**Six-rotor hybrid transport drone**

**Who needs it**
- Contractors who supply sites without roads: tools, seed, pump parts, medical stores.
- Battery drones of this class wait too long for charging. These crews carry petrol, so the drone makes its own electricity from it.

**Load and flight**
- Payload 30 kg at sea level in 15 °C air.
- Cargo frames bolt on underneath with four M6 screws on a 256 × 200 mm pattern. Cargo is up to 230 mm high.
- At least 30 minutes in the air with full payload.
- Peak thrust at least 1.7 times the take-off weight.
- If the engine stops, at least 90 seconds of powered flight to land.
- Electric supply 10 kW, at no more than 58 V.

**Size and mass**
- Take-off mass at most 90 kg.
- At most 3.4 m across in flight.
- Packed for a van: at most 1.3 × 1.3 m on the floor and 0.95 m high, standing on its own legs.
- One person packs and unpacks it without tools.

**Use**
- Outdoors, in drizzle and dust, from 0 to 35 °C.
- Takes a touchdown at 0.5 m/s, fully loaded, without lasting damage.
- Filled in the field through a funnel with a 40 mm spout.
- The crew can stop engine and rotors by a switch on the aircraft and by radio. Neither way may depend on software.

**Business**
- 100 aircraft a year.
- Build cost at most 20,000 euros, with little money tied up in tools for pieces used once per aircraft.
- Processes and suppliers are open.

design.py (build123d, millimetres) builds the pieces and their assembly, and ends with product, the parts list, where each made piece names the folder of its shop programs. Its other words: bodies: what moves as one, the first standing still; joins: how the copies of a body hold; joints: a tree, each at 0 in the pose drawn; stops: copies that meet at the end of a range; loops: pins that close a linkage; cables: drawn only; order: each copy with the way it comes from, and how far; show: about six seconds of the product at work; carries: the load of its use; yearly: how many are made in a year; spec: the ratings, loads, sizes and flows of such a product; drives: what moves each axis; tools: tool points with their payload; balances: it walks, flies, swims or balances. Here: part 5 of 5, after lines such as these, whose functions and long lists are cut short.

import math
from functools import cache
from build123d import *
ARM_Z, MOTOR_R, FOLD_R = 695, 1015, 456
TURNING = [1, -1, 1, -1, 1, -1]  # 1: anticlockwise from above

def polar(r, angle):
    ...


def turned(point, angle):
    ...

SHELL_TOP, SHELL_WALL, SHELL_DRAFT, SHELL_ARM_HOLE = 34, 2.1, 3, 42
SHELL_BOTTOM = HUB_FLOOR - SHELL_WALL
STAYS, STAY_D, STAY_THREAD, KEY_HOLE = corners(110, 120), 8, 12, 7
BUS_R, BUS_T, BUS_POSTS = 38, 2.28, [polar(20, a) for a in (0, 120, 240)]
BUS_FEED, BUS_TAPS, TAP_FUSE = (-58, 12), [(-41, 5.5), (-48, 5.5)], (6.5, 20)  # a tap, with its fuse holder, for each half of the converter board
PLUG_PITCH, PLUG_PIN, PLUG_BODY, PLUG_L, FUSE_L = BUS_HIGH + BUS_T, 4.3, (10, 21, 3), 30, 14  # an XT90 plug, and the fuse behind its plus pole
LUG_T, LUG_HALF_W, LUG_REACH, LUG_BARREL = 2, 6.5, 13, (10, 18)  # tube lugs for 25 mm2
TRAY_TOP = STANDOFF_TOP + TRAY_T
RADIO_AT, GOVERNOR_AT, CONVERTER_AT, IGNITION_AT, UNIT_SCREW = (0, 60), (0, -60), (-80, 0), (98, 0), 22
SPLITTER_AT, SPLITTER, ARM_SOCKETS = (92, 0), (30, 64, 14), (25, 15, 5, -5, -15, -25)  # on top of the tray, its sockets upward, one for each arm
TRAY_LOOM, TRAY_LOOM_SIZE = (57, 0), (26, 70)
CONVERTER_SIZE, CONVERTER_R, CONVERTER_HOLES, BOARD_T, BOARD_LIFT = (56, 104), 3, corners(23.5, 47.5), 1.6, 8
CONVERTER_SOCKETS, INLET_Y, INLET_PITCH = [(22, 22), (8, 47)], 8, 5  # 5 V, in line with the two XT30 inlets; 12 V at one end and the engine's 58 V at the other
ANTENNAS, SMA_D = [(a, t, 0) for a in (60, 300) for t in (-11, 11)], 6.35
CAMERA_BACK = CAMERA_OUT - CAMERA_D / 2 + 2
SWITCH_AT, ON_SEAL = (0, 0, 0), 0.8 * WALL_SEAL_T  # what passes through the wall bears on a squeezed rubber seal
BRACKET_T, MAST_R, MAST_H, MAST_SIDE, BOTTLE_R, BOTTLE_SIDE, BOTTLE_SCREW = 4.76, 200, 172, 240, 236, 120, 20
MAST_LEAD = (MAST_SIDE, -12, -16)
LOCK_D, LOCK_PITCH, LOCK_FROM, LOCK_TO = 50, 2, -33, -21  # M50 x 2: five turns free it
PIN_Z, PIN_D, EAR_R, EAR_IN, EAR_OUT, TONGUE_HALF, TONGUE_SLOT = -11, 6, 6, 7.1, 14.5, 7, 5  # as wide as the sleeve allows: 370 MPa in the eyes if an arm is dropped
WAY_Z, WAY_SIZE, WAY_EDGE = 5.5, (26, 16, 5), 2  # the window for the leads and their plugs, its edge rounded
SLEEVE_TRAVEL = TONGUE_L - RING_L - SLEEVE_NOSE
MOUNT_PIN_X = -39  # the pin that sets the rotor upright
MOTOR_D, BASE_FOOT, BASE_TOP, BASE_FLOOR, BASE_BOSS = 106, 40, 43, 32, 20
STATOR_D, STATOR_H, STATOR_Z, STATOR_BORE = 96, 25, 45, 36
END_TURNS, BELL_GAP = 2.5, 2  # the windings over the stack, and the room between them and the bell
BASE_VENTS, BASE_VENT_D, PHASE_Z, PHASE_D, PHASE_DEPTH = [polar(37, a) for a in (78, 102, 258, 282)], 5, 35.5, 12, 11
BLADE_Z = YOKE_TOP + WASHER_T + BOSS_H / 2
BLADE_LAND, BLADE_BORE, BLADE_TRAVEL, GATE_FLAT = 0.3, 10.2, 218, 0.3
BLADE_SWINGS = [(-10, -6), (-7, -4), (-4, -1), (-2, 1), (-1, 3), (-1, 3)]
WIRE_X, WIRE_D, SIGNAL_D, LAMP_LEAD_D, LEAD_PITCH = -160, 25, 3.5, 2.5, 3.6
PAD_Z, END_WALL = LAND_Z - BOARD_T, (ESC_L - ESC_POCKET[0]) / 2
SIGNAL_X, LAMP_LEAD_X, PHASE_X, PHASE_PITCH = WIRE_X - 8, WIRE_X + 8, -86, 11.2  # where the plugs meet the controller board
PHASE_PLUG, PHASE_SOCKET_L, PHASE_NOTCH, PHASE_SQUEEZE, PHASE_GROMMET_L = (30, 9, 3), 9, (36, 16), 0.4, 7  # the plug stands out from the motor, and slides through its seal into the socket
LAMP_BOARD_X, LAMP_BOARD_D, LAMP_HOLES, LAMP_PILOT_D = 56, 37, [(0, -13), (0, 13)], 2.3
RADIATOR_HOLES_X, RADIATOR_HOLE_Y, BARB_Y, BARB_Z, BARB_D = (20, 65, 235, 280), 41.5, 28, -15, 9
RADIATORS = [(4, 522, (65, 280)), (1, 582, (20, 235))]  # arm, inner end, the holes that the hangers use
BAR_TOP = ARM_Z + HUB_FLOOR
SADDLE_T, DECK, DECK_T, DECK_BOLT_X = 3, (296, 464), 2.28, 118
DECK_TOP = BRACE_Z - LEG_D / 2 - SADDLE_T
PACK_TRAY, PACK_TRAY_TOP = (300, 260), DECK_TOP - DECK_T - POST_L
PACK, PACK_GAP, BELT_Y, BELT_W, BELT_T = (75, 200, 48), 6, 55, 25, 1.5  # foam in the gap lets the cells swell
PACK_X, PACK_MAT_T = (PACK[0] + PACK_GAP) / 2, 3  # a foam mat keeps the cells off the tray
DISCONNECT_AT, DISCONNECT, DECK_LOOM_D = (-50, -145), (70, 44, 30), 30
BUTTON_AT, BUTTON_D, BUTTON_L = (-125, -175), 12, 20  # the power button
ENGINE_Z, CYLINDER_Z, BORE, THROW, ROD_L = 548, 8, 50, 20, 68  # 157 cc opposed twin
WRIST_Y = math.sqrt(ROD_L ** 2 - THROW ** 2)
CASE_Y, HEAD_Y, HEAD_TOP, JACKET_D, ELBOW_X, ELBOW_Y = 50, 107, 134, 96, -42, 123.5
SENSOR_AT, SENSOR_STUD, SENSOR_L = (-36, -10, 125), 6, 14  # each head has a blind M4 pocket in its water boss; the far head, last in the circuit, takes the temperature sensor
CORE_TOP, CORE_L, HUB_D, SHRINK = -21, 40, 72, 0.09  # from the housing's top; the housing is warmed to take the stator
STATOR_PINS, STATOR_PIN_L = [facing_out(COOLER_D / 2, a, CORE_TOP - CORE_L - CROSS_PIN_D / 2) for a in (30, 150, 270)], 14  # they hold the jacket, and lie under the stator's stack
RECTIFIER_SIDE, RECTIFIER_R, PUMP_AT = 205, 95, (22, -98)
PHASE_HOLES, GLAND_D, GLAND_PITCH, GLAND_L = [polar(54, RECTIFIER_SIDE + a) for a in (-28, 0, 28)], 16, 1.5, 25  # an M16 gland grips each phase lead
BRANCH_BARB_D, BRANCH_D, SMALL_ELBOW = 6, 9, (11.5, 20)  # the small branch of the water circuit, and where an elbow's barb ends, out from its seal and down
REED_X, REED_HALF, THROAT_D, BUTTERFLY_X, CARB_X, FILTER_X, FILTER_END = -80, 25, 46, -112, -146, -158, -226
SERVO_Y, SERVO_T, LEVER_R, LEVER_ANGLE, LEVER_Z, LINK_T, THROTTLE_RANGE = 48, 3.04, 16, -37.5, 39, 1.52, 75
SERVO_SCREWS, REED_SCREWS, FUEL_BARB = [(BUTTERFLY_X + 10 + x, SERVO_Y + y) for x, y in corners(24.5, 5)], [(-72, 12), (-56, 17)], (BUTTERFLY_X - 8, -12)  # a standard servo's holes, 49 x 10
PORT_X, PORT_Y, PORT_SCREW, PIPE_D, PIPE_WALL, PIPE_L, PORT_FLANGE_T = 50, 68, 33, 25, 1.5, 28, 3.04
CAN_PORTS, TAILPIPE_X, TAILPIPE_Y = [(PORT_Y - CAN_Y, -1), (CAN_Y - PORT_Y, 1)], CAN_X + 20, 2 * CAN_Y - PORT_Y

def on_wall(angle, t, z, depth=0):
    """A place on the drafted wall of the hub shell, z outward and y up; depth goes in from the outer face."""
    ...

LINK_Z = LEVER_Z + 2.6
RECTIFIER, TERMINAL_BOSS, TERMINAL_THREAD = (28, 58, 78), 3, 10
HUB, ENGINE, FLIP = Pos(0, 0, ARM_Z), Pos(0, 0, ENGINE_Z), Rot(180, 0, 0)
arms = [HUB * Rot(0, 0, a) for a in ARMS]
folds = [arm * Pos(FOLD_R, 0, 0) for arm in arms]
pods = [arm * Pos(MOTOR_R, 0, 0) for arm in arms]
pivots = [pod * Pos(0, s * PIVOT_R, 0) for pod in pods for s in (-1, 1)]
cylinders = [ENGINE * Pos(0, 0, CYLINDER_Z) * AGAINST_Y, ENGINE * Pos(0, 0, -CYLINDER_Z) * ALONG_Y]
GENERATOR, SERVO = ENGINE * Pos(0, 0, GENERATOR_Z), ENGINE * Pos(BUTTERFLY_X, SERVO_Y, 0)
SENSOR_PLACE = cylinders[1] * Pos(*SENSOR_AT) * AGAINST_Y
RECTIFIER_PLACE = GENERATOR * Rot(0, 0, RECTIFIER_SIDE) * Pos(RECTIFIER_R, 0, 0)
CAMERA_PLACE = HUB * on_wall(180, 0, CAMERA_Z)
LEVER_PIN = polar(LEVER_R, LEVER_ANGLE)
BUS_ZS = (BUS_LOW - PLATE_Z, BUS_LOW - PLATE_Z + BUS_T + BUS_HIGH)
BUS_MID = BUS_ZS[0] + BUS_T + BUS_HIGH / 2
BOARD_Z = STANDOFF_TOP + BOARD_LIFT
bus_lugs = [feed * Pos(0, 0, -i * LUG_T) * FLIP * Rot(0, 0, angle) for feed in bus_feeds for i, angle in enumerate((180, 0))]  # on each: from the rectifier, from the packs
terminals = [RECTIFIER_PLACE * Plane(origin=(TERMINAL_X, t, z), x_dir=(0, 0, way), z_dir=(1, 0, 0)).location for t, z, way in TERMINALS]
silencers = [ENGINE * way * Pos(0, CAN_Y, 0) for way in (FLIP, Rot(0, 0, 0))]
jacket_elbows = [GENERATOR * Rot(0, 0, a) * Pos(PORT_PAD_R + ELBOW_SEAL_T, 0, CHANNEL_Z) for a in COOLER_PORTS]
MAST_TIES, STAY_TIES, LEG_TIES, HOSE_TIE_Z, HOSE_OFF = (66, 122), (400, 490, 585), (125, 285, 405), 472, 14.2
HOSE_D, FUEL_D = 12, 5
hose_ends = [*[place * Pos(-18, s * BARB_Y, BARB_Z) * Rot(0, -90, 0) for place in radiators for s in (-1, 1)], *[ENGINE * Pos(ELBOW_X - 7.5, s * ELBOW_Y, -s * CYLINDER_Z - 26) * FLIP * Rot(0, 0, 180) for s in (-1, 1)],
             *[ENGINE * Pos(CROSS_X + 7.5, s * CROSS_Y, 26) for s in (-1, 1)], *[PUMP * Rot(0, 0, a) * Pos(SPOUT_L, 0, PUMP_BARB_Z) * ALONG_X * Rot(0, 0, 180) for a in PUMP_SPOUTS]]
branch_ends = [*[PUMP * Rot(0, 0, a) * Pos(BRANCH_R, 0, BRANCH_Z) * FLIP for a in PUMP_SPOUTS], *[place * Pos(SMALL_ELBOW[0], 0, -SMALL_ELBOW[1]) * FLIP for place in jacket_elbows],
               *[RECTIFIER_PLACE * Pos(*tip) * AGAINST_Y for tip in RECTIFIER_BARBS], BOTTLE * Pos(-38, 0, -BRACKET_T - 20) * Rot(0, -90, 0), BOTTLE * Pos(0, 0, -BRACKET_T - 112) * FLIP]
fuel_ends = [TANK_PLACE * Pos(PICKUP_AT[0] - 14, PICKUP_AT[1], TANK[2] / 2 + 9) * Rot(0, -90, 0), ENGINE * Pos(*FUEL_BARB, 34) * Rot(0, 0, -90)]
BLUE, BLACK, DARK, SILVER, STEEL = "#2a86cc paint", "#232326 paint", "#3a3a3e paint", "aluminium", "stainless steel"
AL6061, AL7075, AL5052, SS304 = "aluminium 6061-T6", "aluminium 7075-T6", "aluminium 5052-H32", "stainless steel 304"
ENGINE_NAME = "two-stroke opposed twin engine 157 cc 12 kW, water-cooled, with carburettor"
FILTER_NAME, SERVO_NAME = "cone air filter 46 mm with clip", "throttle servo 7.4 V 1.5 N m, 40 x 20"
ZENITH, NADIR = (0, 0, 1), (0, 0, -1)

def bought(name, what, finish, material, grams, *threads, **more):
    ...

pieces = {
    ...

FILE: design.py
    **bought("Piston", ENGINE_NAME, SILVER, "aluminium A356", 85), **bought("Connecting rod", ENGINE_NAME, "steel", "alloy steel 42CrMo4", 55), **bought("Main bearing", ENGINE_NAME, "steel", "bearing steel 100Cr6", 69),
    **bought("Crank seal", ENGINE_NAME, "black rubber", "rubber FKM", 5), **bought("Carburettor", ENGINE_NAME, SILVER, "aluminium A380", 210), **bought("Butterfly", ENGINE_NAME, "brass", "brass C360", 22),
    **bought("Filter neck", FILTER_NAME, "black rubber", "rubber NBR", 50), **bought("Filter element", FILTER_NAME, "#4d1a22 paint", "card", 45), **bought("Filter end", FILTER_NAME, "chrome", "steel DC01", 30), **bought("Filter clip", FILTER_NAME, STEEL, SS304, 14),
    **bought("Vent valve", "two-way tank vent valve, duckbill in and umbrella out at 0.05 bar, push-in 5 mm", "#2470b4 plastic", "rubber NBR", 0.3), **bought("Lead grommet", "cable grommet 6.5", "black rubber", "rubber EPDM", 0.3),
    **bought("Tray grommet", "cable grommet 20 for 1.5 mm sheet", "black rubber", "rubber EPDM", 1.5), **bought("Phase grommet", "sleeve grommet 12 x 11 x 7", "black rubber", "rubber EPDM", 0.2),
    **bought("Hose clip", "ear clip for 12 mm hose", STEEL, SS304, 2), **bought("Fuel clip", "ear clip for 5 mm hose", STEEL, SS304, 0.5), **bought("Branch clip", "ear clip for 9 mm hose", STEEL, SS304, 1),
    **bought("Exhaust gasket", "exhaust gasket 22 x 1, mica, two holes 66 apart", "grey plastic", "mica", 2),
    **bought("Servo case", SERVO_NAME, "black plastic", "PA6-GF30", 55), **bought("Servo horn", SERVO_NAME, "#c0281e paint", AL6061, 5),
}


def of(name, k=0, each=1):
    """The copies of a piece on arm k, or in the k-th set."""
    return [f"{name}-{k * each + i + 1}" for i in range(each)]


def one(name, k=0):
    return f"{name}-{k + 1}"


def every(name, count):
    return of(name, 0, count)


def blade_names(k):
    return of("Anticlockwise blade" if TURNING[k] > 0 else "Clockwise blade", k // 2, 2)


def spot(place, x=0, y=0, z=0):
    return [round(v, 3) for v in (place * Pos(x, y, z)).position]


def heading(place, x=0, y=0, z=0):
    return [round(v, 5) for v in ((place * Pos(x, y, z)).position - place.position).normalized()]


UNLOCKED = SLEEVE_TRAVEL / LOCK_PITCH * 360  # the sleeve leaves its thread after five turns, and slides the rest of the way
bodies, joins, joints, stops, drives = {"frame": ["Lower plate-1"]}, [], [], [], []

for k, pod in enumerate(pods):
    n, out, across = k + 1, heading(pod, 1), heading(pod, 0, 1)
    bodies[f"arm {n}"] = [*[one(name, k) for name in ("Hinge tongue", "Sleeve seal", "Outer tube", "Motor mount", "Mount pin", "Motor base", "Wave washer", "Phase grommet", "Motor stator", "Controller housing", "Controller saddle", "Lead seal", "Thermal pad",
                                                      "Controller gasket", "Controller board", "Board plug", "Phase plug", "Phase socket", "Tube strap", "Lamp holder", "Lamp board", "Lamp lens")],
                          *[one(name, 2 * k + 1) for name in ("Clamp ring", "Ring screw", "Cross pin")], *of("Mount screw", k, 3), *of("Motor screw", k, 4), *of("Board screw", k, 4),
                          *[copy for name in ("Motor bearing outer ring", "Strap screw", "Shelf screw", "Holder screw", "Lamp screw") for copy in of(name, k, 2)]]
    bodies[f"sleeve {n}"] = of("Lock sleeve", k)
    bodies[f"rotor {n}"] = [*[one(name, k) for name in ("Motor shaft", "Bearing spacer", "Bell spacer", "Shaft retainer", "Retaining screw", "Rotor bell", "Flux ring", "Motor magnets", "Fan cover", "Propeller yoke", "Propeller plate")],
                            *of("Fan screw", k, 3), *of("Yoke screw", k, 4), *of("Friction washer", k, 4), *[copy for name in ("Motor bearing inner ring", "Pivot pin", "Drag ring", "Plate screw", "Pivot cap", "Pivot screw") for copy in of(name, k, 2)]]
    joints += [{"name": f"fold {n}", "type": "hinge", "on": "frame", "moves": f"arm {n}", "at": spot(folds[k], z=PIN_Z), "axis": across, "range": [0, 90], "after": {f"lock {n}": UNLOCKED}, "holds_by": [one("Lock sleeve", k), one("Hinge fork", k)]},  # unlocked, a hand lowers the arm until it hangs
               {"name": f"lock {n}", "type": "screw", "on": f"arm {n}", "moves": f"sleeve {n}", "at": spot(folds[k]), "axis": out, "pitch": LOCK_PITCH, "range": [0, UNLOCKED], "comes_out": True},
               {"name": f"rotor {n}", "type": "hinge", "on": f"arm {n}", "moves": f"rotor {n}", "at": spot(pod, z=STATOR_Z), "axis": [0, 0, TURNING[k]]}]
    stops += [{"joint": f"lock {n}", "at": 0, "between": [one("Lock sleeve", k), one("Hinge tongue", k)]}, {"joint": f"lock {n}", "at": UNLOCKED, "between": [one("Lock sleeve", k), one("Clamp ring", 2 * k + 1)]},
              *[{"joint": f"fold {n}", "at": angle, "between": [one("Hinge tongue", k), one("Hinge fork", k)]} for angle in (0, 90)]]
    drives.append({"joint": f"rotor {n}", "by": [one("Motor stator", k), one("Motor magnets", k)], "rated": 6.9, "peak": 11, "speed": 3600 * 6})
    for i, (blade, way) in enumerate(zip(blade_names(k), (1, -1))):
        name = f"blade {n}{'ab'[i]}"
        bodies[name] = [blade, one("Blade insert", 2 * k + i)]
        joins.append([*bodies[name], "overmould"])
        joints.append({"name": name, "type": "hinge", "on": f"rotor {n}", "moves": name, "at": spot(pivots[2 * k + i], z=BLADE_Z), "axis": [0, 0, way], "range": [0, BLADE_TRAVEL - way * BLADE_SWINGS[k][i]],
                       "holds_by": [one("Friction washer", 4 * k + 2 * i + 1), blade]})
    for i, (half, tube) in enumerate((("Hinge fork", "Root tube"), ("Hinge tongue", "Outer tube"))):
        joins += [[one("Clamp ring", 2 * k + i), one(half, k), "clamp"], [one("Cross pin", 2 * k + i), one(half, k), "press"], [one("Cross pin", 2 * k + i), one(tube, k), "press"]]
    joins += [[one(a, k), one(b, k), how] for a, b, how in (
        ("Root block", "Root tube", "clamp"), ("Root fairing", "Root tube", "glue"), ("Motor mount", "Outer tube", "clamp"), ("Tube strap", "Outer tube", "clamp"), ("Motor stator", "Motor base", "glue"), ("Motor shaft", "Rotor bell", "press"),
        ("Flux ring", "Rotor bell", "glue"), ("Motor magnets", "Flux ring", "glue"), ("Lamp lens", "Lamp holder", "glue"), ("Lead seal", "Controller housing", "glue"), ("Phase grommet", "Motor base", "glue"),
        ("Root pin", "Root block", "press"), ("Root pin", "Root tube", "press"), ("Mount pin", "Motor mount", "press"), ("Mount pin", "Outer tube", "press"),
        ("Board plug", "Controller board", "solder"), ("Phase socket", "Controller board", "solder"), ("Phase plug", "Phase grommet", "glue"), ("Controller gasket", "Controller saddle", "glue"), ("Arm fuse", "Arm plug", "solder"))]
    joins += [[copy, one(into, k), "glue"] for name, each, into in (("Retaining screw", 1, "Motor shaft"), ("Yoke screw", 4, "Rotor bell"), ("Plate screw", 2, "Propeller yoke")) for copy in of(name, k, each)]
    joins += [[copy, pin, "glue"] for copy, pin in zip(of("Pivot screw", k, 2), of("Pivot pin", k, 2))]  # medium threadlocker, which a key undoes; the screws that stand still have it too
    joins += [[one("Motor bearing outer ring", 2 * k), one("Motor base", k), "press"]] + [[ring, one("Motor shaft", k), "press"] for ring in of("Motor bearing inner ring", k, 2)]
    joins += [[pin, one("Propeller yoke", k), "press"] for pin in of("Pivot pin", k, 2)] + [[clip, one("Hinge pin", k), "snap"] for clip in of("Hinge clip", k, 2)]
    joins += [[one("Arm plug", k), plate, "solder"] for plate in every("Bus plate", 2)]
for i, (k, _, _) in enumerate(RADIATORS):
    bodies[f"arm {k + 1}"] += [one("Radiator housing", i), one("Radiator core", i), *of("Radiator hanger", i, 2), *of("Tube strap", 3 + i, 2), *of("Hanger foot screw", i, 4), *of("Hanger strap screw", i, 4), *of("Hose clip", i, 2)]
    joins += [[strap, one("Outer tube", k), "clamp"] for strap in of("Tube strap", 3 + i, 2)]

bodies |= {"crank": ["Crankshaft-1", "Rotor key-1", "Generator hub-1", "Generator magnets-1", "Rotor nut-1", "Tail bearing inner ring-1"], "horn": ["Servo horn-1", "Link clip-1"],
           "butterfly": ["Butterfly-1", "Link clip-2"], "link": ["Throttle link-1"]}
joints += [{"name": "crank", "type": "hinge", "on": "frame", "moves": "crank", "at": spot(ENGINE), "axis": ZENITH},
           {"name": "throttle", "type": "hinge", "on": "frame", "moves": "horn", "at": spot(SERVO, z=LEVER_Z), "axis": ZENITH, "range": [0, THROTTLE_RANGE]},
           {"name": "butterfly", "type": "hinge", "on": "frame", "moves": "butterfly", "at": spot(ENGINE, BUTTERFLY_X), "axis": ZENITH},
           {"name": "link", "type": "hinge", "on": "horn", "moves": "link", "at": spot(SERVO, *LEVER_PIN, LINK_Z), "axis": ZENITH}]
loops = [{"between": ["link", "butterfly"], "at": spot(SERVO, LEVER_PIN[0], LEVER_PIN[1] - SERVO_Y, LINK_Z), "axis": ZENITH}]
drives += [{"joint": "crank", "by": ["Generator stator-1", "Generator magnets-1"], "rated": 13, "peak": 15, "speed": 9000 * 6},  # it only starts the engine; then the pistons drive it, and it brakes with this torque
           {"joint": "throttle", "by": ["Servo case-1", "Servo horn-1"], "rated": 0.5, "peak": 1.5, "speed": 600}]
for i, place in enumerate(cylinders):
    piston, con_rod = f"piston {i + 1}", f"rod {i + 1}"
    bodies |= {piston: of("Piston", i), con_rod: of("Connecting rod", i)}
    joints += [{"name": piston, "type": "slide", "on": "frame", "moves": piston, "at": spot(place, z=WRIST_Y), "axis": heading(place, z=1)},
               {"name": con_rod, "type": "hinge", "on": piston, "moves": con_rod, "at": spot(place, z=WRIST_Y), "axis": ZENITH}]
    loops.append({"between": [con_rod, "crank"], "at": spot(ENGINE, THROW * (1 - 2 * i), 0, CYLINDER_Z * (1 - 2 * i)), "axis": ZENITH})

BARBS = ["Radiator core-1", "Radiator core-1", "Radiator core-2", "Radiator core-2", *every("Water elbow", 4), *["Coolant pump-1"] * 4, *every("Jacket elbow", 2), "Rectifier-1", "Rectifier-1", "Header bottle-1", "Header bottle-1",
         "Fuel pickup-1", "Carburettor-1"]
CLIPS = every("Hose clip", 10) + every("Branch clip", 8) + every("Fuel clip", 2)
joins += [*[[post, "Upper plate-1", "press"] for post in every("Standoff", 10)], *[[post, "Avionics tray-1", "press"] for post in every("Board standoff", 4)], *[[n, "Battery tray-1", "press"] for n in every("Payload nut", 4)],  # self-clinching: the sheet flows into their knurls and grooves
          *[[clip, barb, "clamp"] for clip, barb in zip(CLIPS, BARBS)], *[[pin, piece, "press"] for pin in every("Stator pin", 3) for piece in ("Generator housing-1", "Generator jacket-1")],
          ["Tray grommet-1", "Avionics tray-1", "snap"], *[[holder, "Bus plate-2", "solder"] for holder in every("Tap fuse", 2)],
          *[[tie, "Satellite receiver-1", "tie"] for tie in every("Mast tie", 2)], *[[tie, "Deck stay-1", "tie"] for tie in every("Stay tie", 3) + of("Hose tie")], *[[tie, "Landing loop-2", "tie"] for tie in every("Leg tie", 3)],
          ["Vent valve-1", "Filler cap-1", "snap"], ["Lead grommet-1", "Hub shell-1", "snap"],
          ["Cover gasket-1", "Hub shell-1", "glue"], ["Autopilot damper-1", "Avionics tray-1", "glue"], ["Autopilot-1", "Autopilot damper-1", "glue"], ["Signal splitter-1", "Avionics tray-1", "glue"], ["Pack spacer-1", "Battery pack-1", "glue"],
          ["Pack mat-1", "Battery tray-1", "glue"],
          *[[ring, "Lower plate-1", "snap"] for ring in ("Feed grommet-1", "Loom grommet-1", "Loom grommet-2")], *[[one("Loop brace", i), one("Landing loop", i), "weld"] for i in (0, 1)],  # TIG fillets
          *[[belt, pack, "tie"] for belt in every("Battery belt", 2) for pack in every("Battery pack", 2)], *[[belt, "Battery tray-1", "tie"] for belt in every("Battery belt", 2)],  # closed by hook and loop
          ["Tank neck-1", "Fuel tank-1", "weld"],  # spin-welded
          ["Pickup grommet-1", "Fuel tank-1", "snap"], ["Fuel pickup-1", "Pickup grommet-1", "press"], ["Filter neck-1", "Carburettor-1", "clamp"], ["Link clip-1", "Servo horn-1", "snap"], ["Link clip-2", "Butterfly-1", "snap"],
          *[[piece, one("Silencer can", i), "weld"] for i in (0, 1) for piece in of("Silencer baffle", i) + of("Silencer end", i, 2) + of("Silencer pipe", i, 2)],
          *[[one("Silencer flange", i), one("Silencer pipe", 2 * i), "weld"] for i in (0, 1)],  # TIG
          ["Rotor nut-1", "Crankshaft-1", "glue"], ["Coolant sensor-1", "Cylinder head-2", "glue"], *[[elbow, "Generator jacket-1", "glue"] for elbow in every("Jacket elbow", 2)],  # threadlocker; the stator's shrink fit has retaining compound as well
          ["Generator stator-1", "Generator housing-1", "press"], ["Generator magnets-1", "Generator hub-1", "glue"], ["Rotor key-1", "Crankshaft-1", "press"],
          ["Tail bearing outer ring-1", "Generator shield-1", "press"], ["Tail bearing inner ring-1", "Crankshaft-1", "press"]]


def put(copies, way=None, travel=0, **more):
    copies = [copies] if isinstance(copies, str) else copies
    return {"put": copies, **({"from": list(way), "travel": travel} if way else {}), **more}


def fit(name, steps, way, travel):
    """A group that is built on the bench, and then put in."""
    return [{"group": name, "steps": steps}, put(f"@{name}", way, travel)]


def motor_steps(k):
    """The upper bearing and the spacer go onto the shaft first, so that the last press is into the lower bearing, whose inner ring is supported."""
    bearing = lambda i: [one(f"Motor bearing {ring} ring", 2 * k + i) for ring in ("outer", "inner")]
    rotor = [put(of("Rotor bell", k)), put(of("Flux ring", k), NADIR, 10), put(of("Motor magnets", k), NADIR, 35), put(of("Fan cover", k), ZENITH, 15), put(of("Fan screw", k, 3), NADIR, 40),
             put(of("Motor shaft", k), ZENITH, 60), put(of("Bell spacer", k), NADIR, 50), put(bearing(1), NADIR, 45), put(of("Bearing spacer", k), NADIR, 35)]
    return [put(of("Motor base", k)), put(of("Phase grommet", k), heading(pods[k], -1), 15), put(bearing(0), NADIR, 20), put(of("Wave washer", k), ZENITH, 15), put(of("Motor stator", k), ZENITH, 35),
            put(of("Phase plug", k), heading(pods[k], -1), 15),
            *fit(f"rotor {k + 1}", rotor, ZENITH, 50), put(of("Shaft retainer", k), NADIR, 15), put(of("Retaining screw", k), NADIR, 25)]


def arm_steps(k):
    out, left, right = heading(pods[k], 1), heading(pods[k], 0, 1), heading(pods[k], 0, -1)
    back = heading(pods[k], -1)
    lamp = [put(of("Lamp holder", k)), put(of("Lamp board", k), out, 10), put(of("Lamp screw", k, 2), out, 12), put(of("Lamp lens", k), out, 15)]
    controller = [put(of("Controller housing", k)), put(of("Thermal pad", k), NADIR, 20),
                  *fit(f"board {k + 1}", [put(of("Controller board", k)), put(of("Board plug", k) + of("Phase socket", k), NADIR, 10)], NADIR, 25), put(of("Board screw", k, 4), NADIR, 25), put(of("Lead seal", k), NADIR, 15)]
    hinge = [put(of("Hinge tongue", k)), put(of("Hinge fork", k), back, 20), put(of("Hinge pin", k), left, 45), put(of("Hinge clip", k, 2), NADIR, 20), put(of("Sleeve seal", k), out, 70),
             put(of("Lock sleeve", k), out, 125), put(one("Clamp ring", 2 * k), back, 25), put(one("Clamp ring", 2 * k + 1), out, 25)]
    # The harness and the lamp's lead are drawn through the arm with their plugs on. Their loose turns let those be pulled 60 out of the saddle and plugged into the controller, which is then lowered.
    # The motor comes last: it slides in along its shelf, which mates its plug.
    return [put(of("Root fairing", k), out, 240), *fit(f"hinge {k + 1}", hinge, out, 50), put(of("Outer tube", k), out, 50), put(of("Cross pin", k, 2), left, 55), put(of("Ring screw", k, 2), right, 35),
            put(of("Motor mount", k), out, 120), put(of("Mount pin", k), left, 55), put(of("Mount screw", k, 3), right, 45),
            *fit(f"lamp {k + 1}", lamp, out, 25), put(one("Holder screw", 2 * k), right, 20), put(one("Holder screw", 2 * k + 1), left, 20),
            put(of("Controller saddle", k), ZENITH, 20), put(of("Controller gasket", k), ZENITH, 10), *fit(f"controller {k + 1}", controller, ZENITH, 60),
            put(of("Tube strap", k), NADIR, 45), put(of("Strap screw", k, 2), NADIR, 65), put(of("Shelf screw", k, 2), NADIR, 70),
            *fit(f"motor {k + 1}", motor_steps(k), out, 35), put(of("Motor screw", k, 4), NADIR, 70)]


def propeller_steps(k):
    washers, pair = of("Friction washer", k, 4), list(zip(blade_names(k), of("Blade insert", k, 2)))[::TURNING[k]]
    return [*fit(f"yoke {k + 1}", [put(of("Propeller yoke", k)), put(of("Pivot pin", k, 2), NADIR, 30)], ZENITH, 10), put(of("Yoke screw", k, 4), ZENITH, 40), put(washers[::2], ZENITH, 25),
            *[step for blade, insert in pair for step in fit(f"moulded {blade}", [put(insert), put(blade, ZENITH, 20)], ZENITH, 40)],
            put(washers[1::2], ZENITH, 10), put(of("Drag ring", k, 2), ZENITH, 10), put(of("Propeller plate", k), ZENITH, 10), put(of("Plate screw", k, 2), ZENITH, 15),
            put(of("Pivot cap", k, 2), ZENITH, 5), put(of("Pivot screw", k, 2), ZENITH, 15)]


WEST, EAST, SOUTH, NORTH = (-1, 0, 0), (1, 0, 0), (0, -1, 0), (0, 1, 0)
outward = lambda p: heading(on_wall(*p), z=1)
inward = lambda p: heading(on_wall(*p), z=-1)
engine_unit = ["Crankcase-1", "Crankshaft-1", "Carburettor-1", "Butterfly-1", *[copy for name in ("Main bearing", "Crank seal", "Cylinder", "Cylinder head", "Spark plug", "Piston", "Connecting rod") for copy in every(name, 2)], *every("Water elbow", 4)]
generator_body = [put("Generator housing-1"), put("Generator stator-1", NADIR, 70), put(every("Jacket seal", 2), NADIR, 55), put("Generator jacket-1", NADIR, 55),
                  *[put(one("Stator pin", i), heading(place, z=1), 16) for i, place in enumerate(STATOR_PINS)],
                  *[put(one(name, i), heading(place, 1), 12) for i, place in enumerate(jacket_elbows) for name in ("Elbow seal", "Jacket elbow")]]


def silencer_steps(i):
    (inlet, tailpipe), (inner, outer), place = of("Silencer pipe", i, 2), of("Silencer end", i, 2), silencers[i]
    return [put(of("Silencer can", i)), put(of("Silencer baffle", i), heading(place, y=1), 45), put(inlet, WEST, 30), put(tailpipe, EAST, 15), put(inner, heading(place, y=-1), 10), put(outer, heading(place, y=1), 10),
            put(of("Silencer flange", i), WEST, 10)]


power_unit = [
    put(engine_unit), put("Coolant sensor-1", ZENITH, 15), put("Rotor key-1", EAST, 15),
    *fit("accessories", [put("Accessory carrier-1"), put(["Rectifier-1", "Coolant pump-1"], NADIR, 10), put(every("Accessory screw", 4), ZENITH, 15), put(every("Branch clip", 2), NADIR, 32)], NADIR, 100),
    *fit("generator body", generator_body, NADIR, 90), put(every("Housing screw", 4), NADIR, 95),
    *fit("generator rotor", [put("Generator hub-1"), put("Generator magnets-1", ZENITH, 60)], NADIR, 85), put("Rotor nut-1", NADIR, 45),
    *fit("end shield", [put("Generator shield-1"), put(["Tail bearing outer ring-1", "Tail bearing inner ring-1"], ZENITH, 15), put(every("Phase gland", 3), NADIR, 15)], NADIR, 20), put(every("Shield screw", 6), NADIR, 40),
    put(every("Exhaust gasket", 2), EAST, 20),
    *[step for i in (0, 1) for step in fit(f"silencer {i + 1}", silencer_steps(i), EAST, 20)], put(every("Silencer washer", 4), EAST, 70),
    put(every("Silencer screw", 4), EAST, 70), put("Servo bracket-1", ZENITH, 80), put(every("Servo bracket screw", 2), ZENITH, 30), put(["Servo case-1", "Servo horn-1"], ZENITH, 50), put(every("Servo screw", 4), ZENITH, 25),
    put("Throttle link-1", ZENITH, 10), put(every("Link clip", 2), WEST, 15), put(["Filter neck-1", "Filter element-1", "Filter end-1", "Filter clip-1"], WEST, 25),
    *fit("cradle", [put("Engine cradle-1"), put(every("Isolator screw", 4), NADIR, 58), put(every("Isolator", 4), ZENITH, 55)], ZENITH, 20), put(every("Cradle screw", 4), ZENITH, 20)]
order = [
    put("Lower plate-1"), put(every("Root block", 6), ZENITH, 10), put(every("Lower plate screw", 24), NADIR, 15),
    put(["Feed grommet-1", *every("Loom grommet", 2)], ZENITH, 10), put(every("Leg socket", 2), NADIR, 10), put(every("Socket screw", 6), ZENITH, 20),
    put("Ignition unit-1", NADIR, 10), put(every("Ignition screw", 2), ZENITH, 12), put("Hub shell-1", NADIR, 100), put(every("Shell screw", 8), NADIR, 12),
    put(["Mast bracket-1", "Bottle bracket-1"], NADIR, 10), put(every("Bracket screw", 4), NADIR, 12), put(every("Deck stay", 4), NADIR, 10), put(every("Upper stay screw", 4), ZENITH, 80), put("Lead grommet-1", outward(MAST_LEAD), 10),
    *[step for i, p in enumerate(ANTENNAS) for step in (put(one("Sealing washer", i), outward(p), 5), put(one("Antenna", i), outward(p), 12), put(one("Antenna nut", i), inward(p), 10))],
    *[put(copy, outward((180, 0, 0)), 10) for copy in ("Camera gasket-1", "Camera bracket-1", "Camera-1")], put(every("Camera screw", 2), inward((180, 0, 0)), 30),
    put("Kill switch-1", inward(SWITCH_AT), 20), put("Sealing washer-5", outward(SWITCH_AT), 20), put("Switch nut-1", outward(SWITCH_AT), 20),
    *fit("bus", [put("Bus plate-1"), put(every("Bus post", 3), NADIR, 10), put(every("Bus spacer", 3), ZENITH, 10), put("Bus plate-2", ZENITH, 10), put(every("Bus screw", 3), ZENITH, 25), put(every("Tap fuse", 2), ZENITH, 10),
                 *[put(one(name, k), heading(arm, 1), 12) for name in ("Arm plug", "Arm fuse") for k, arm in enumerate(arms)]], ZENITH, 60), put(every("Bus post screw", 3), NADIR, 12),
    put(every("Feed bolt", 2), ZENITH, 40), put(every("Bus lug", 4)[::2], NADIR, 60), put(every("Bus lug", 4)[1::2], NADIR, 60), put(every("Feed nut", 2), NADIR, 60),
    *[put(one("Root tube", k), heading(arm, 1), 110) for k, arm in enumerate(arms)],
    put(every("Root pin", 6), ZENITH, 55), put(every("Clamp screw", 12), ZENITH, 50), *fit("upper plate", [put("Upper plate-1"), put(every("Standoff", 10), NADIR, 18)], ZENITH, 20),
    put(every("Upper plate screw", 24), ZENITH, 20),
    *[step for i, way in enumerate((SOUTH, NORTH)) for step in fit(f"loop {i + 1}", [put(one("Landing loop", i)), put(one("Loop brace", i), NADIR, 60)], way, 60)],
    put(of("Leg bolt", 0, 2), EAST, 40), put(of("Leg bolt", 1, 2), WEST, 40), put(of("Leg nut", 0, 2), WEST, 12), put(of("Leg nut", 1, 2), EAST, 12),
    *fit("power unit", power_unit, NADIR, 60), put(every("Load cushion", 4), ZENITH, 70), put(every("Isolator nut", 4), ZENITH, 70),
    put(every("Rectifier lug", 5), heading(RECTIFIER_PLACE, 1), 15), put(every("Terminal screw", 5), heading(RECTIFIER_PLACE, 1), 15),
    *fit("deck", [put("Deck-1"), put("Battery disconnect-1", ZENITH, 10), put(every("Disconnect screw", 2), NADIR, 12), put("Power button-1", ZENITH, 25), put("Button nut-1", NADIR, 25),
                  put(every("Tray post", 4), NADIR, 10), put(of("Post screw", 0, 4), ZENITH, 20), put(every("Deck saddle", 4), ZENITH, 10)], NADIR, 50),
    put(every("Brace bush", 4), ZENITH, 30), put(every("Deck bolt", 4), ZENITH, 40), put(every("Deck nut", 4), NADIR, 15), put(every("Lower stay screw", 4), NADIR, 20),
    *fit("packs", [put("Battery tray-1"), put(every("Payload nut", 4), ZENITH, 10), put("Pack mat-1", ZENITH, 10), put("Battery pack-1", ZENITH, 10), put("Pack spacer-1", EAST, 10), put("Battery pack-2", ZENITH, 55),
                   put(every("Battery belt", 2), in_place="tied")], NADIR, 70), put(of("Post screw", 1, 4), NADIR, 20),
    put(of("Brace bush", 2, 2), NORTH, 30), put(every("Tank saddle", 2), SOUTH, 15),
    *fit("tank", [put("Fuel tank-1"), put("Tank neck-1", ZENITH, 10), put("Pickup grommet-1", ZENITH, 10), put("Fuel pickup-1", ZENITH, 200), put("Filler seal-1", ZENITH, 5), put("Filler cap-1", ZENITH, 30), put("Vent valve-1", ZENITH, 10),
                  put(every("Tank cone", 2), SOUTH, 55)], SOUTH, 65),
    put(every("Tank bolt", 2), SOUTH, 145), put(every("Tank nut", 2), NORTH, 18),
    *[step for k in range(6) for step in arm_steps(k)],
    *[step for i in (0, 1) for step in (*fit(f"radiator {i + 1}", [put(one("Radiator core", i)), put(one("Radiator housing", i), ZENITH, 35), put(of("Radiator hanger", i, 2), ZENITH, 10), put(of("Hanger foot screw", i, 4), ZENITH, 40)], NADIR, 20),
                                        put(of("Tube strap", 3 + i, 2), ZENITH, 45), put(of("Hanger strap screw", i, 4), ZENITH, 45))],
    put("Header bottle-1", NADIR, 40), put(every("Bottle screw", 2), ZENITH, 40), put("Header cap-1", ZENITH, 20),
    *[put(clip, heading(place, z=1), 32 if place in branch_ends else 9) for clip, place in zip(CLIPS, hose_ends + branch_ends + fuel_ends) if place not in branch_ends[:2]],
    *fit("avionics", [put("Avionics tray-1"), put(every("Board standoff", 4), NADIR, 12), put("Tray grommet-1", ZENITH, 10), put(["Radio-1", "Engine controller-1", "Autopilot damper-1"], ZENITH, 10), put(every("Unit screw", 4), NADIR, 10), put("Autopilot-1", ZENITH, 20),
                      put("Signal splitter-1", ZENITH, 20), put("Converter board-1", ZENITH, 20), put(every("Converter screw", 4), ZENITH, 20)], ZENITH, 30),
    put(every("Tray screw", 4), ZENITH, 30), put("Cover gasket-1", ZENITH, 60), put("Hub cover-1", ZENITH, 60), put(every("Cover screw", 6), ZENITH, 12), put("Satellite receiver-1", ZENITH, 20), put("Mast screw-1", NADIR, 15),
    put(every("Mast tie", 2) + every("Stay tie", 3) + of("Hose tie") + every("Leg tie", 3), in_place="tied"),
    *[step for k in range(6) for step in propeller_steps(k)]]

# Electrics
# Bus, 52 to 58 V, 196 A in hover at 83 kg and 550 A at peak (24.9 kW at the shafts, 87% efficient): the generator (three phases) feeds it through the fused active rectifier, which holds it at 58 V at most, and the two packs
#   in series through the battery management unit (the disconnect), which has the 400 A fuse, limits their charge to 14 A, and reads their cells and thermistors. At peak the generator gives 190 A and the packs
#   360 A of their 480, for seconds. Phase, bus and pack leads are 25 mm2 in silicone for 180 C.
#   Each arm plug and its 100 A fuse take 92 A at peak by two 10 AWG leads, braided over through the fold, to the plug of a controller board, whose bridge drives its motor through the phase plug; sensorless, no brake.
#   A board's ten polymer cans bear 32 A of ripple; hover asks 28.
# Switching on: the disconnect lives on the packs. The power button makes it precharge the bus and latch on; the rails come up, and the generator starts the engine. Held with the rotors at rest, the button opens it again.
# Converter board, in two halves that share only the ground, each on its own 7 A tap fuse, plug and surge clamp, with two 100 V regulators of 1 A on fuses of their own. Each half has a 5 V rail that alone
#   carries autopilot, receiver and hub (0.9 A). One half has 12 V for the radio (0.7 A); the other 12 V, through the radio's plug, for the camera (0.3 A), and a fifth fuse that passes 58 V to the engine controller.
# 12 V, 10 A, in the engine controller: ignition unit 1 A, pump 3 A, throttle servo (7.4 V) 2 A at stall. Each controller board makes its own 12 V for its gates and its lamp.
# Signals: CAN and PWM from the autopilot through the hub (the splitter), a terminated link to each controller; CAN to the engine controller, and on to rectifier and disconnect; it reads the fuel level too,
#   and the coolant's temperature in the far cylinder head, which it passes to the autopilot.
# Stop: the kill switch, whose lever locks, and the radio's termination relay lie in parallel between 5 V and the STOP line. Either closes it, and after 0.1 s, with no software, all 18 gate drivers shut down and
#   the engine controller cuts the ignition; the switch's second pole shorts the ignition as well. The bus stays up, so it can be undone. No open contact, broken stop lead or single blown tap fuse stops a rotor.
def cable(d, finish, *legs):
    """A cable along the corners of its legs, each (body, place, corners); it bends at 3.3 diameters."""
    run = [(body, (place * Pos(*p)).position) for body, place, points in legs for p in points]
    ways = [(b[1] - a[1]).normalized() for a, b in zip(run, run[1:])]
    through = [(*run[0], ways[0])]
    for (body, at), into, out in zip(run[1:], ways, ways[1:]):
        tangent = 3.3 * d * math.tan(math.radians(into.get_angle(out)) / 2)
        through += [(body, at - into * tangent, into), (body, at + out * tangent, out)] if tangent > 0.3 else [(body, at, out)]
    through.append((*run[-1], ways[-1]))
    kept = [b for a, b in zip(through[-1:] + through, through) if (b[1] - a[1]).length > 0.5]
    return {"d": d, "finish": finish, "through": [[body, [round(v, 2) for v in at], [round(v, 4) for v in way]] for body, at, way in kept]}


def lead(d, finish, place, *points):
    return cable(d, finish, ("frame", place, points))


RED, BLACK_LEAD, GREY, HOSE, FUEL_LINE, WORLD = "#b3211a plastic", "black rubber", "grey plastic", "#9fdc9a plastic", "#d6d24a plastic", Pos(0, 0, 0)
PLUG_X, SOCKET_X, WINDOW_X = BUS_R + 0.5 + PLUG_L, SPLITTER_AT[0] - SPLITTER[0] / 2 + 7, TRAY_LOOM[0] + 3


def slack(start, end, angle, sixths):
    """Loose turns in a tube, so many sixths of a turn on from an angle."""
    return [(start + (end - start) * i / sixths, *polar(11, angle + 60 * i)) for i in range(sixths + 1)]


ROOT_TURNS, OUTER_TURNS, LAMP_TURNS = (150, 342), (552, 815), (-130, -52)  # two give the 26 mm that the fold takes; three, and the lamp's two, the 60 for plugging up the controller
cables = []
for k, (arm, pod, socket_y) in enumerate(zip(arms, pods, ARM_SOCKETS)):
    outer = f"arm {k + 1}"
    for s, colour in ((1, RED), (-1, BLACK_LEAD)):
        z, y, angle = BUS_MID + s * PLUG_PITCH / 2, s * PLUG_PITCH / 2, 90 - s * 60
        cables.append(cable(5.5, colour, ("frame", arm, [(PLUG_X + FUSE_L * (s > 0), s * 2, z), (87, s * 2, z), (100, s * 8, z), (125, s * 8, z), *slack(*ROOT_TURNS, angle, 12), (FOLD_R - 80, s * 7, 7), (FOLD_R - 45, y, WAY_Z), (FOLD_R - 17, y, WAY_Z)]),
                            (outer, arm, [(FOLD_R + 17, y, WAY_Z), (FOLD_R + 45, y, WAY_Z), *slack(*OUTER_TURNS, angle, 18 - s)]), (outer, pod, [(WIRE_X, y, -6), (WIRE_X, y, PAD_Z - 0.5 - PLUG_L)])))
    over_bus = [(44, 0, 20), (72, -4, 15)] if k not in (0, 5) else []  # the two arms beside the tray's window are entered straight from it
    cables += [cable(SIGNAL_D, GREY, ("frame", HUB, [(SOCKET_X, socket_y, TRAY_TOP + SPLITTER[2]), (SOCKET_X, socket_y, 68), (WINDOW_X, socket_y, 68), (WINDOW_X, socket_y, 18)]),
                     ("frame", arm, [*over_bus, (92, -7, 11), (120, -7, 11), *slack(*ROOT_TURNS, 90, 12), (FOLD_R - 80, 0, 9), (FOLD_R - 45, 0, WAY_Z), (FOLD_R - 17, 0, WAY_Z)]),
                     (outer, arm, [(FOLD_R + 17, 0, WAY_Z), (FOLD_R + 45, 0, WAY_Z), *slack(*OUTER_TURNS, 90, 18)]), (outer, pod, [(SIGNAL_X - 17, 0, 4), (SIGNAL_X, 0, 4), (SIGNAL_X, 0, PAD_Z)])),
               cable(LAMP_LEAD_D, BLACK_LEAD, (outer, pod, [(LAMP_LEAD_X, 0, PAD_Z), (LAMP_LEAD_X, 0, 7), *slack(*LAMP_TURNS, 90, 12), (MOUNT_PIN_X + 4, 0, 7), (LAMP_BOARD_X - 35, 0, 7), (LAMP_BOARD_X - 15, 0, 0), (LAMP_BOARD_X, 0, 0)])),
               *[cable(3.5, BLACK_LEAD, (outer, pod, [(PHASE_GROMMET_L - MOTOR_D / 2, s * LEAD_PITCH, PHASE_Z), (-39, s * LEAD_PITCH, STATOR_Z - END_TURNS)])) for s in (-1, 0, 1)]]  # the windings' own ends, 5 mm2 each, sleeved

MINUS_LUG, PLUS_LUG, *PHASE_LUGS = (spot(place, LUG_REACH - 3 + LUG_BARREL[1], 0, LUG_BARREL[0] / 2) for place in terminals)
MINUS_FEED, MINUS_PACK, PLUS_FEED, PLUS_PACK = (spot(place, LUG_REACH, 0, LUG_BARREL[1]) for place in bus_lugs)
(SWITCH_X, SWITCH_Y), PACK_Z, BOARD_TOP, (STAY_X, STAY_Y) = DISCONNECT_AT, PACK_TRAY_TOP + 24, BOARD_Z + BOARD_T, STAYS[0]
(INLET_X, PILOT_Y), (OUTLET_X, OUTLET_Y) = [(CONVERTER_AT[0] + x, y) for x, y in CONVERTER_SOCKETS]
NEAR_IN, NEAR_OUT, FAR_OUT, FAR_IN, NEAR_HEAD, FAR_HEAD, NEAR_CROSS, FAR_CROSS, PUMP_IN, PUMP_OUT, PICKUP_BARB, CARB_BARB = map(spot, hose_ends + fuel_ends)
BRANCH_BACK, BRANCH_OUT, JACKET_IN, JACKET_OUT, PLATE_IN, PLATE_OUT, BOTTLE_IN, BOTTLE_OUT = map(spot, branch_ends)
NEAR_ARM, FAR_ARM = (f"arm {k + 1}" for k, _, _ in RADIATORS)
level = lambda point, z: (*point[:2], z)
cables += [
    # generator to rectifier, rectifier and disconnect to the bus, packs to the disconnect
    *[lead(9, BLACK_LEAD, WORLD, spot(GENERATOR, *hole, CORE_TOP - CORE_L - 7), level(hole, 345), level(lug, 345), lug) for hole, lug in zip(PHASE_HOLES, PHASE_LUGS)],
    lead(9, RED, WORLD, PLUS_FEED, level(PLUS_FEED, 640), level(PLUS_LUG, 592), PLUS_LUG),
    lead(9, BLACK_LEAD, WORLD, MINUS_FEED, level(MINUS_FEED, 652), level(MINUS_LUG, 615), MINUS_LUG),
    lead(9, RED, WORLD, PLUS_PACK, level(PLUS_PACK, 622), (-70, -45, 592), (-86, -80, 560), (-86, -80, 410), (SWITCH_X - 16, SWITCH_Y + 6, 380), (SWITCH_X - 16, SWITCH_Y + 6, DECK_TOP + 27)),
    lead(9, BLACK_LEAD, WORLD, MINUS_PACK, level(MINUS_PACK, 640), (-79, -93, 598), (-79, -93, 428), (SWITCH_X, SWITCH_Y + 6, 388), (SWITCH_X, SWITCH_Y + 6, DECK_TOP + 27)),
    lead(9, RED, WORLD, (SWITCH_X - 6, SWITCH_Y, DECK_TOP), (SWITCH_X - 6, SWITCH_Y, PACK_Z), (SWITCH_X - 6, -PACK[1] / 2, PACK_Z)),
    lead(9, BLACK_LEAD, WORLD, (SWITCH_X + 6, SWITCH_Y, DECK_TOP), (SWITCH_X + 6, SWITCH_Y, PACK_Z), (20, SWITCH_Y + 6, PACK_Z), (20, -PACK[1] / 2, PACK_Z)),
    lead(9, RED, WORLD, (-PACK_X, PACK[1] / 2, PACK_Z), (-PACK_X, PACK[1] / 2 + 32, PACK_Z), (PACK_X, PACK[1] / 2 + 32, PACK_Z), (PACK_X, PACK[1] / 2, PACK_Z)),
    # each pack's cells and thermistor to the disconnect
    *[lead(3.5, GREY, WORLD, (SWITCH_X + x, SWITCH_Y + 10, DECK_TOP), (SWITCH_X + x, SWITCH_Y + 10, PACK_Z + 16), (to, SWITCH_Y + 24, PACK_Z + 16), (to, -PACK[1] / 2, PACK_Z + 16)) for x, to in ((-2.5, -72), (2.5, 50))],
    # the power button to the disconnect, under the deck
    lead(3, BLACK_LEAD, WORLD, (*BUTTON_AT, DECK_TOP - BUTTON_L), (*BUTTON_AT, DECK_TOP - 32), (SWITCH_X, SWITCH_Y - 10, DECK_TOP - 32), (SWITCH_X, SWITCH_Y - 10, DECK_TOP)),
    # bus to the converter's two plugs, and its rails: to the radio, to the engine controller, and twice to the autopilot
    *[lead(2, colour, HUB, (x, s * y, z + BUS_T), (x, s * y, 31), (rise_x, s * 1.5, top), *[(INLET_X, half * INLET_Y + s * INLET_PITCH / 2, high) for high in (top, BOARD_TOP)])
      for (x, y), half, rise_x, top in zip(BUS_TAPS, (1, -1), (-40, -44), (72, 66)) for s, z, colour in ((-1, BUS_ZS[0], BLACK_LEAD), (1, BUS_ZS[1] + TAP_FUSE[1], RED))],
    *[lead(3, RED, HUB, (OUTLET_X, s * OUTLET_Y, BOARD_TOP), (OUTLET_X, s * OUTLET_Y, 72), (-15, s * 58, 72), (-15, s * 58, TRAY_TOP + high)) for s, high in ((1, 13), (-1, 17))],
    *[lead(2.5, RED, HUB, (INLET_X, s * PILOT_Y, BOARD_TOP), (INLET_X, s * PILOT_Y, 60), (-35, s * 17, 60)) for s in (-1, 1)],
    # autopilot to splitter, radio, engine controller and receiver
    lead(3, GREY, HUB, (35, 10, 56), (46, 10, 56), (68, 10, 47), (SPLITTER_AT[0] - SPLITTER[0] / 2, 10, 47)),
    *[lead(2.5, GREY, HUB, (35, s * 15, 58), (48, s * 15, 58), (48, s * 46, 52), (31, s * 46, 52)) for s in (-1, 1)],
    cable(3, BLACK_LEAD, ("frame", HUB, [(*turned((x + MAST_R, y), MAST_SIDE), SHELL_BOTTOM + z) for x, y, z in ((0, -33, MAST_H), (0, -46, MAST_H - 2), (0, -46, MAST_H - 19), (0, -4.5, MAST_H - 42), (0, -5, 56), (0, -12, 14.1))]),
          ("frame", HUB * Rot(0, 0, MAST_SIDE), [(158, -12, -16), (124, -6, -10), (124, -6, 54)]), ("frame", HUB, [(-42, -56, 54), (-40, -34, 54), (-26, -23, 54)])),
    # antennas and camera to the radio
    *[cable(2.5, BLACK_LEAD, ("frame", HUB * on_wall(a, t, z), [(0, 0, -SHELL_WALL - 4)]), ("frame", HUB * Rot(0, 0, a), [(122, t, 2.5), (122, t, 48)]),
            ("frame", HUB, [(46, 68 + t / 2, 48), (31, 68 + t / 2, 48)] if a < 180 else [(116 - t / 4, t - 79, 44), (116 - t / 4, 56 - t / 3, 44), (31, 56 - t / 3, 48)])) for a, t, z in ANTENNAS],
    cable(3, BLACK_LEAD, ("frame", CAMERA_PLACE, [(0, 0, CAMERA_BACK), (0, 0, -45)]), ("frame", HUB, [(-124, 0, 50), (-116, 60, 50), (-31, 66, 48)])),

    # the stop: kill switch to the engine controller; kill switch and radio to the splitter, and from there to the engine controller
    cable(2.5, RED, ("frame", HUB * on_wall(*SWITCH_AT), [(-3, 0, -18.1), (-3, 0, -46)]), ("frame", HUB, [(125, -3, 57), (70, -72, 57), (31, -72, 52)])),
    cable(2.5, RED, ("frame", HUB * on_wall(*SWITCH_AT), [(3, 0, -18.1), (3, 0, -40)]), ("frame", HUB, [(131, 3, 49), (SPLITTER_AT[0] + SPLITTER[0] / 2, 3, 49)])),
    *[lead(2.5, RED, HUB, (31, y, 45), (SPLITTER_AT[0], y, 45), (SPLITTER_AT[0], s * SPLITTER[1] / 2, 45)) for s, y in ((1, 44), (-1, -67))],
    # engine controller to coolant sensor, ignition, servo, pump, rectifier, level sender and disconnect; ignition to its sensor and plugs
    cable(2.5, BLACK_LEAD, ("frame", HUB, [(31, -58, 56), (65, -54, 56), (65, 0, 56), (65, 0, 10), (62, 4, -20), (62, 4, -62), (46, 56, -72), (0, 100, -72)]), ("frame", SENSOR_PLACE, [(0, 0, 55), (0, 0, SENSOR_L)])),
    lead(3, RED, HUB, (31, -54, 46), (49, -51, 46), (49, -13, 46), (49, -13, 12), (58, -4, -12), (58, -4, -40), (IGNITION_AT[0] - 22, -4, -40)),
    lead(2.5, BLACK_LEAD, HUB, (31, -62, 51), (54, -58, 51), (54, 0, 51), (54, 0, 10), (54, 4, -66), (38, 48, -66), (BUTTERFLY_X + 26, SERVO_Y, -86), (BUTTERFLY_X + 26, SERVO_Y, ENGINE_Z + LEVER_Z - 2.5 - ARM_Z)),
    *[cable(2.5, BLACK_LEAD, ("frame", HUB, [(x, -81, 48), (x, -122 - 0.9 * x, 48), (x - 32, -128 - 0.9 * x, 48), (x - 44, -117, 0), (x - 44, -117, -60)]), ("frame", WORLD, way)) for x, way in (
        (-18, [(-66, -112, 600), (-66, -105, 500), (-40, -92, 445), (PUMP_AT[0] - 18, PUMP_AT[1], 445)]), (-22, [(-71, -104, 600), (-69, -88, 520), spot(RECTIFIER_PLACE, 0, 44, -20), spot(RECTIFIER_PLACE, 0, RECTIFIER[1] / 2, -30)]),
        (-26, [(STAY_X + 5.2, STAY_Y - 1.3, 610), (STAY_X + 5.2, STAY_Y - 1.3, 460), (PICKUP_BARB[0] + 14, -220, 460), (PICKUP_BARB[0] + 14, PICKUP_BARB[1] + 6, PICKUP_BARB[2])]),
        (-30, [(STAY_X + 5.2, STAY_Y + 1.3, 616), (STAY_X + 5.2, STAY_Y + 1.3, 380), (SWITCH_X - 51, SWITCH_Y, DECK_TOP + 18), (SWITCH_X - DISCONNECT[0] / 2, SWITCH_Y, DECK_TOP + 18)]))],
    lead(2.5, BLACK_LEAD, ENGINE, (-23, 0, 66), (-23, 0, 77), (IGNITION_AT[0] - 8, 0, 77), (IGNITION_AT[0] - 8, 0, BAR_TOP - 25 - ENGINE_Z)),
    *[cable(6, BLACK_LEAD, ("frame", place * Rot(0, 0, -s * 55), [(30, 0, HEAD_TOP + 20), (66, 0, HEAD_TOP + 20)]), ("frame", WORLD, [(IGNITION_AT[0], s * 90, 640), (IGNITION_AT[0], s * 55, 656), (IGNITION_AT[0], s * 18, 656)]))
      for place, s in zip(cylinders, (-1, 1))],
    # coolant, 8 litres a minute: the pump presses it through the near cylinder, the far cylinder, the far radiator and the near radiator
    lead(HOSE_D, HOSE, WORLD, PUMP_OUT, level(NEAR_HEAD, PUMP_OUT[2]), NEAR_HEAD),
    lead(HOSE_D, HOSE, WORLD, NEAR_CROSS, level(NEAR_CROSS, 615), level(FAR_CROSS, 615), FAR_CROSS),
    cable(HOSE_D, HOSE, ("frame", WORLD, [FAR_HEAD, level(FAR_HEAD, 470), (-52, 215, 470), (-62, 300, 610)]), (FAR_ARM, WORLD, [(-BARB_Y, 490, FAR_IN[2]), FAR_IN])),
    cable(HOSE_D, HOSE, (NEAR_ARM, WORLD, [NEAR_IN, (-BARB_Y, -470, NEAR_IN[2])]), ("frame", WORLD, [(-70, -400, 585), *[(STAY_X - HOSE_OFF, STAY_Y + y, HOSE_TIE_Z) for y in (-14, 14)], (-155, -55, 461), (-162, 60, 457), (-112, 300, 517)]),
          (FAR_ARM, WORLD, [(BARB_Y, 520, FAR_OUT[2]), FAR_OUT])),
    cable(HOSE_D, HOSE, ("frame", WORLD, [PUMP_IN, spot(hose_ends[8], z=26), (85, -265, 570)]), (NEAR_ARM, WORLD, [(BARB_Y, -475, NEAR_OUT[2]), NEAR_OUT])),
    # its small branch, 1.5 litres a minute: through the generator's jacket and the rectifier; the header bottle takes out the air and holds the pump's inlet under pressure
    lead(BRANCH_D, HOSE, WORLD, BRANCH_OUT, level(BRANCH_OUT, 389), level(JACKET_IN, 389), JACKET_IN),
    lead(BRANCH_D, HOSE, WORLD, JACKET_OUT, level(JACKET_OUT, 389), (-70, 100, 389), spot(branch_ends[4], z=45), PLATE_IN),
    lead(BRANCH_D, HOSE, WORLD, PLATE_OUT, spot(branch_ends[5], z=40), level(spot(branch_ends[6], z=32), 500), spot(branch_ends[6], z=32), BOTTLE_IN),
    lead(BRANCH_D, HOSE, WORLD, BOTTLE_OUT, level(BOTTLE_OUT, 425), (20, 60, 352), level(BRANCH_BACK, 375), BRANCH_BACK),
    # fuel: pickup to the carburettor's own pump
    lead(FUEL_D, FUEL_LINE, WORLD, PICKUP_BARB, (PICKUP_BARB[0] - 30, *PICKUP_BARB[1:]), (-129, -200, 540), (-126, -145, 568), (-140, -90, 592), (-146, -46, 616), (*FUEL_BARB, 616), CARB_BARB),
]

SPREAD = {f"blade {k + 1}{'ab'[i]}": 90 - way * BLADE_SWINGS[k][i] for k in range(6) for i, way in enumerate((1, -1))}
each_arm = lambda joint, value: {f"{joint} {n}": value for n in range(1, 7)}
product = {
    "name": "Hybrid heavy transport hexacopter", "yearly": 100, "pieces": pieces, "bodies": bodies, "joins": joins, "joints": joints, "stops": stops, "loops": loops, "drives": drives, "cables": cables, "order": order, "balances": True,
    "tools": [{"on": "Battery tray-1", "at": [0, 0, PACK_TRAY_TOP - DECK_T], "payload_kg": 30}],
    "carries": [{"on": every("Payload nut", 4), "newtons": 300}],
    "spec": {"grams": 49000, "volts": 58, "watts": 10000, "hot": {"Silencer can-1": 350, "Silencer can-2": 350, "Cylinder-1": 90, "Cylinder-2": 90},
             "flows": [{"of": "exhaust gas", "bar": 0.2, "in": spot(ENGINE, PORT_X + 5, s * PORT_Y), "out": spot(ENGINE, TAILPIPE_X + PIPE_L - 4, s * TAILPIPE_Y), "bore": 16} for s in (-1, 1)]},
    "show": [{"move": each_arm("lock", UNLOCKED), "seconds": 0.4}, {"move": each_arm("fold", 90), "seconds": 0.8}, {"move": each_arm("fold", 0), "seconds": 0.8}, {"move": each_arm("lock", 0), "seconds": 0.4},
             {"move": SPREAD, "seconds": 1}, {"move": {"throttle": 60, "crank": 720, **each_arm("rotor", 180)}, "seconds": 0.8, "light": True}, {"move": {"crank": 5040, **each_arm("rotor", 1800)}, "seconds": 3, "steady": True}],
}
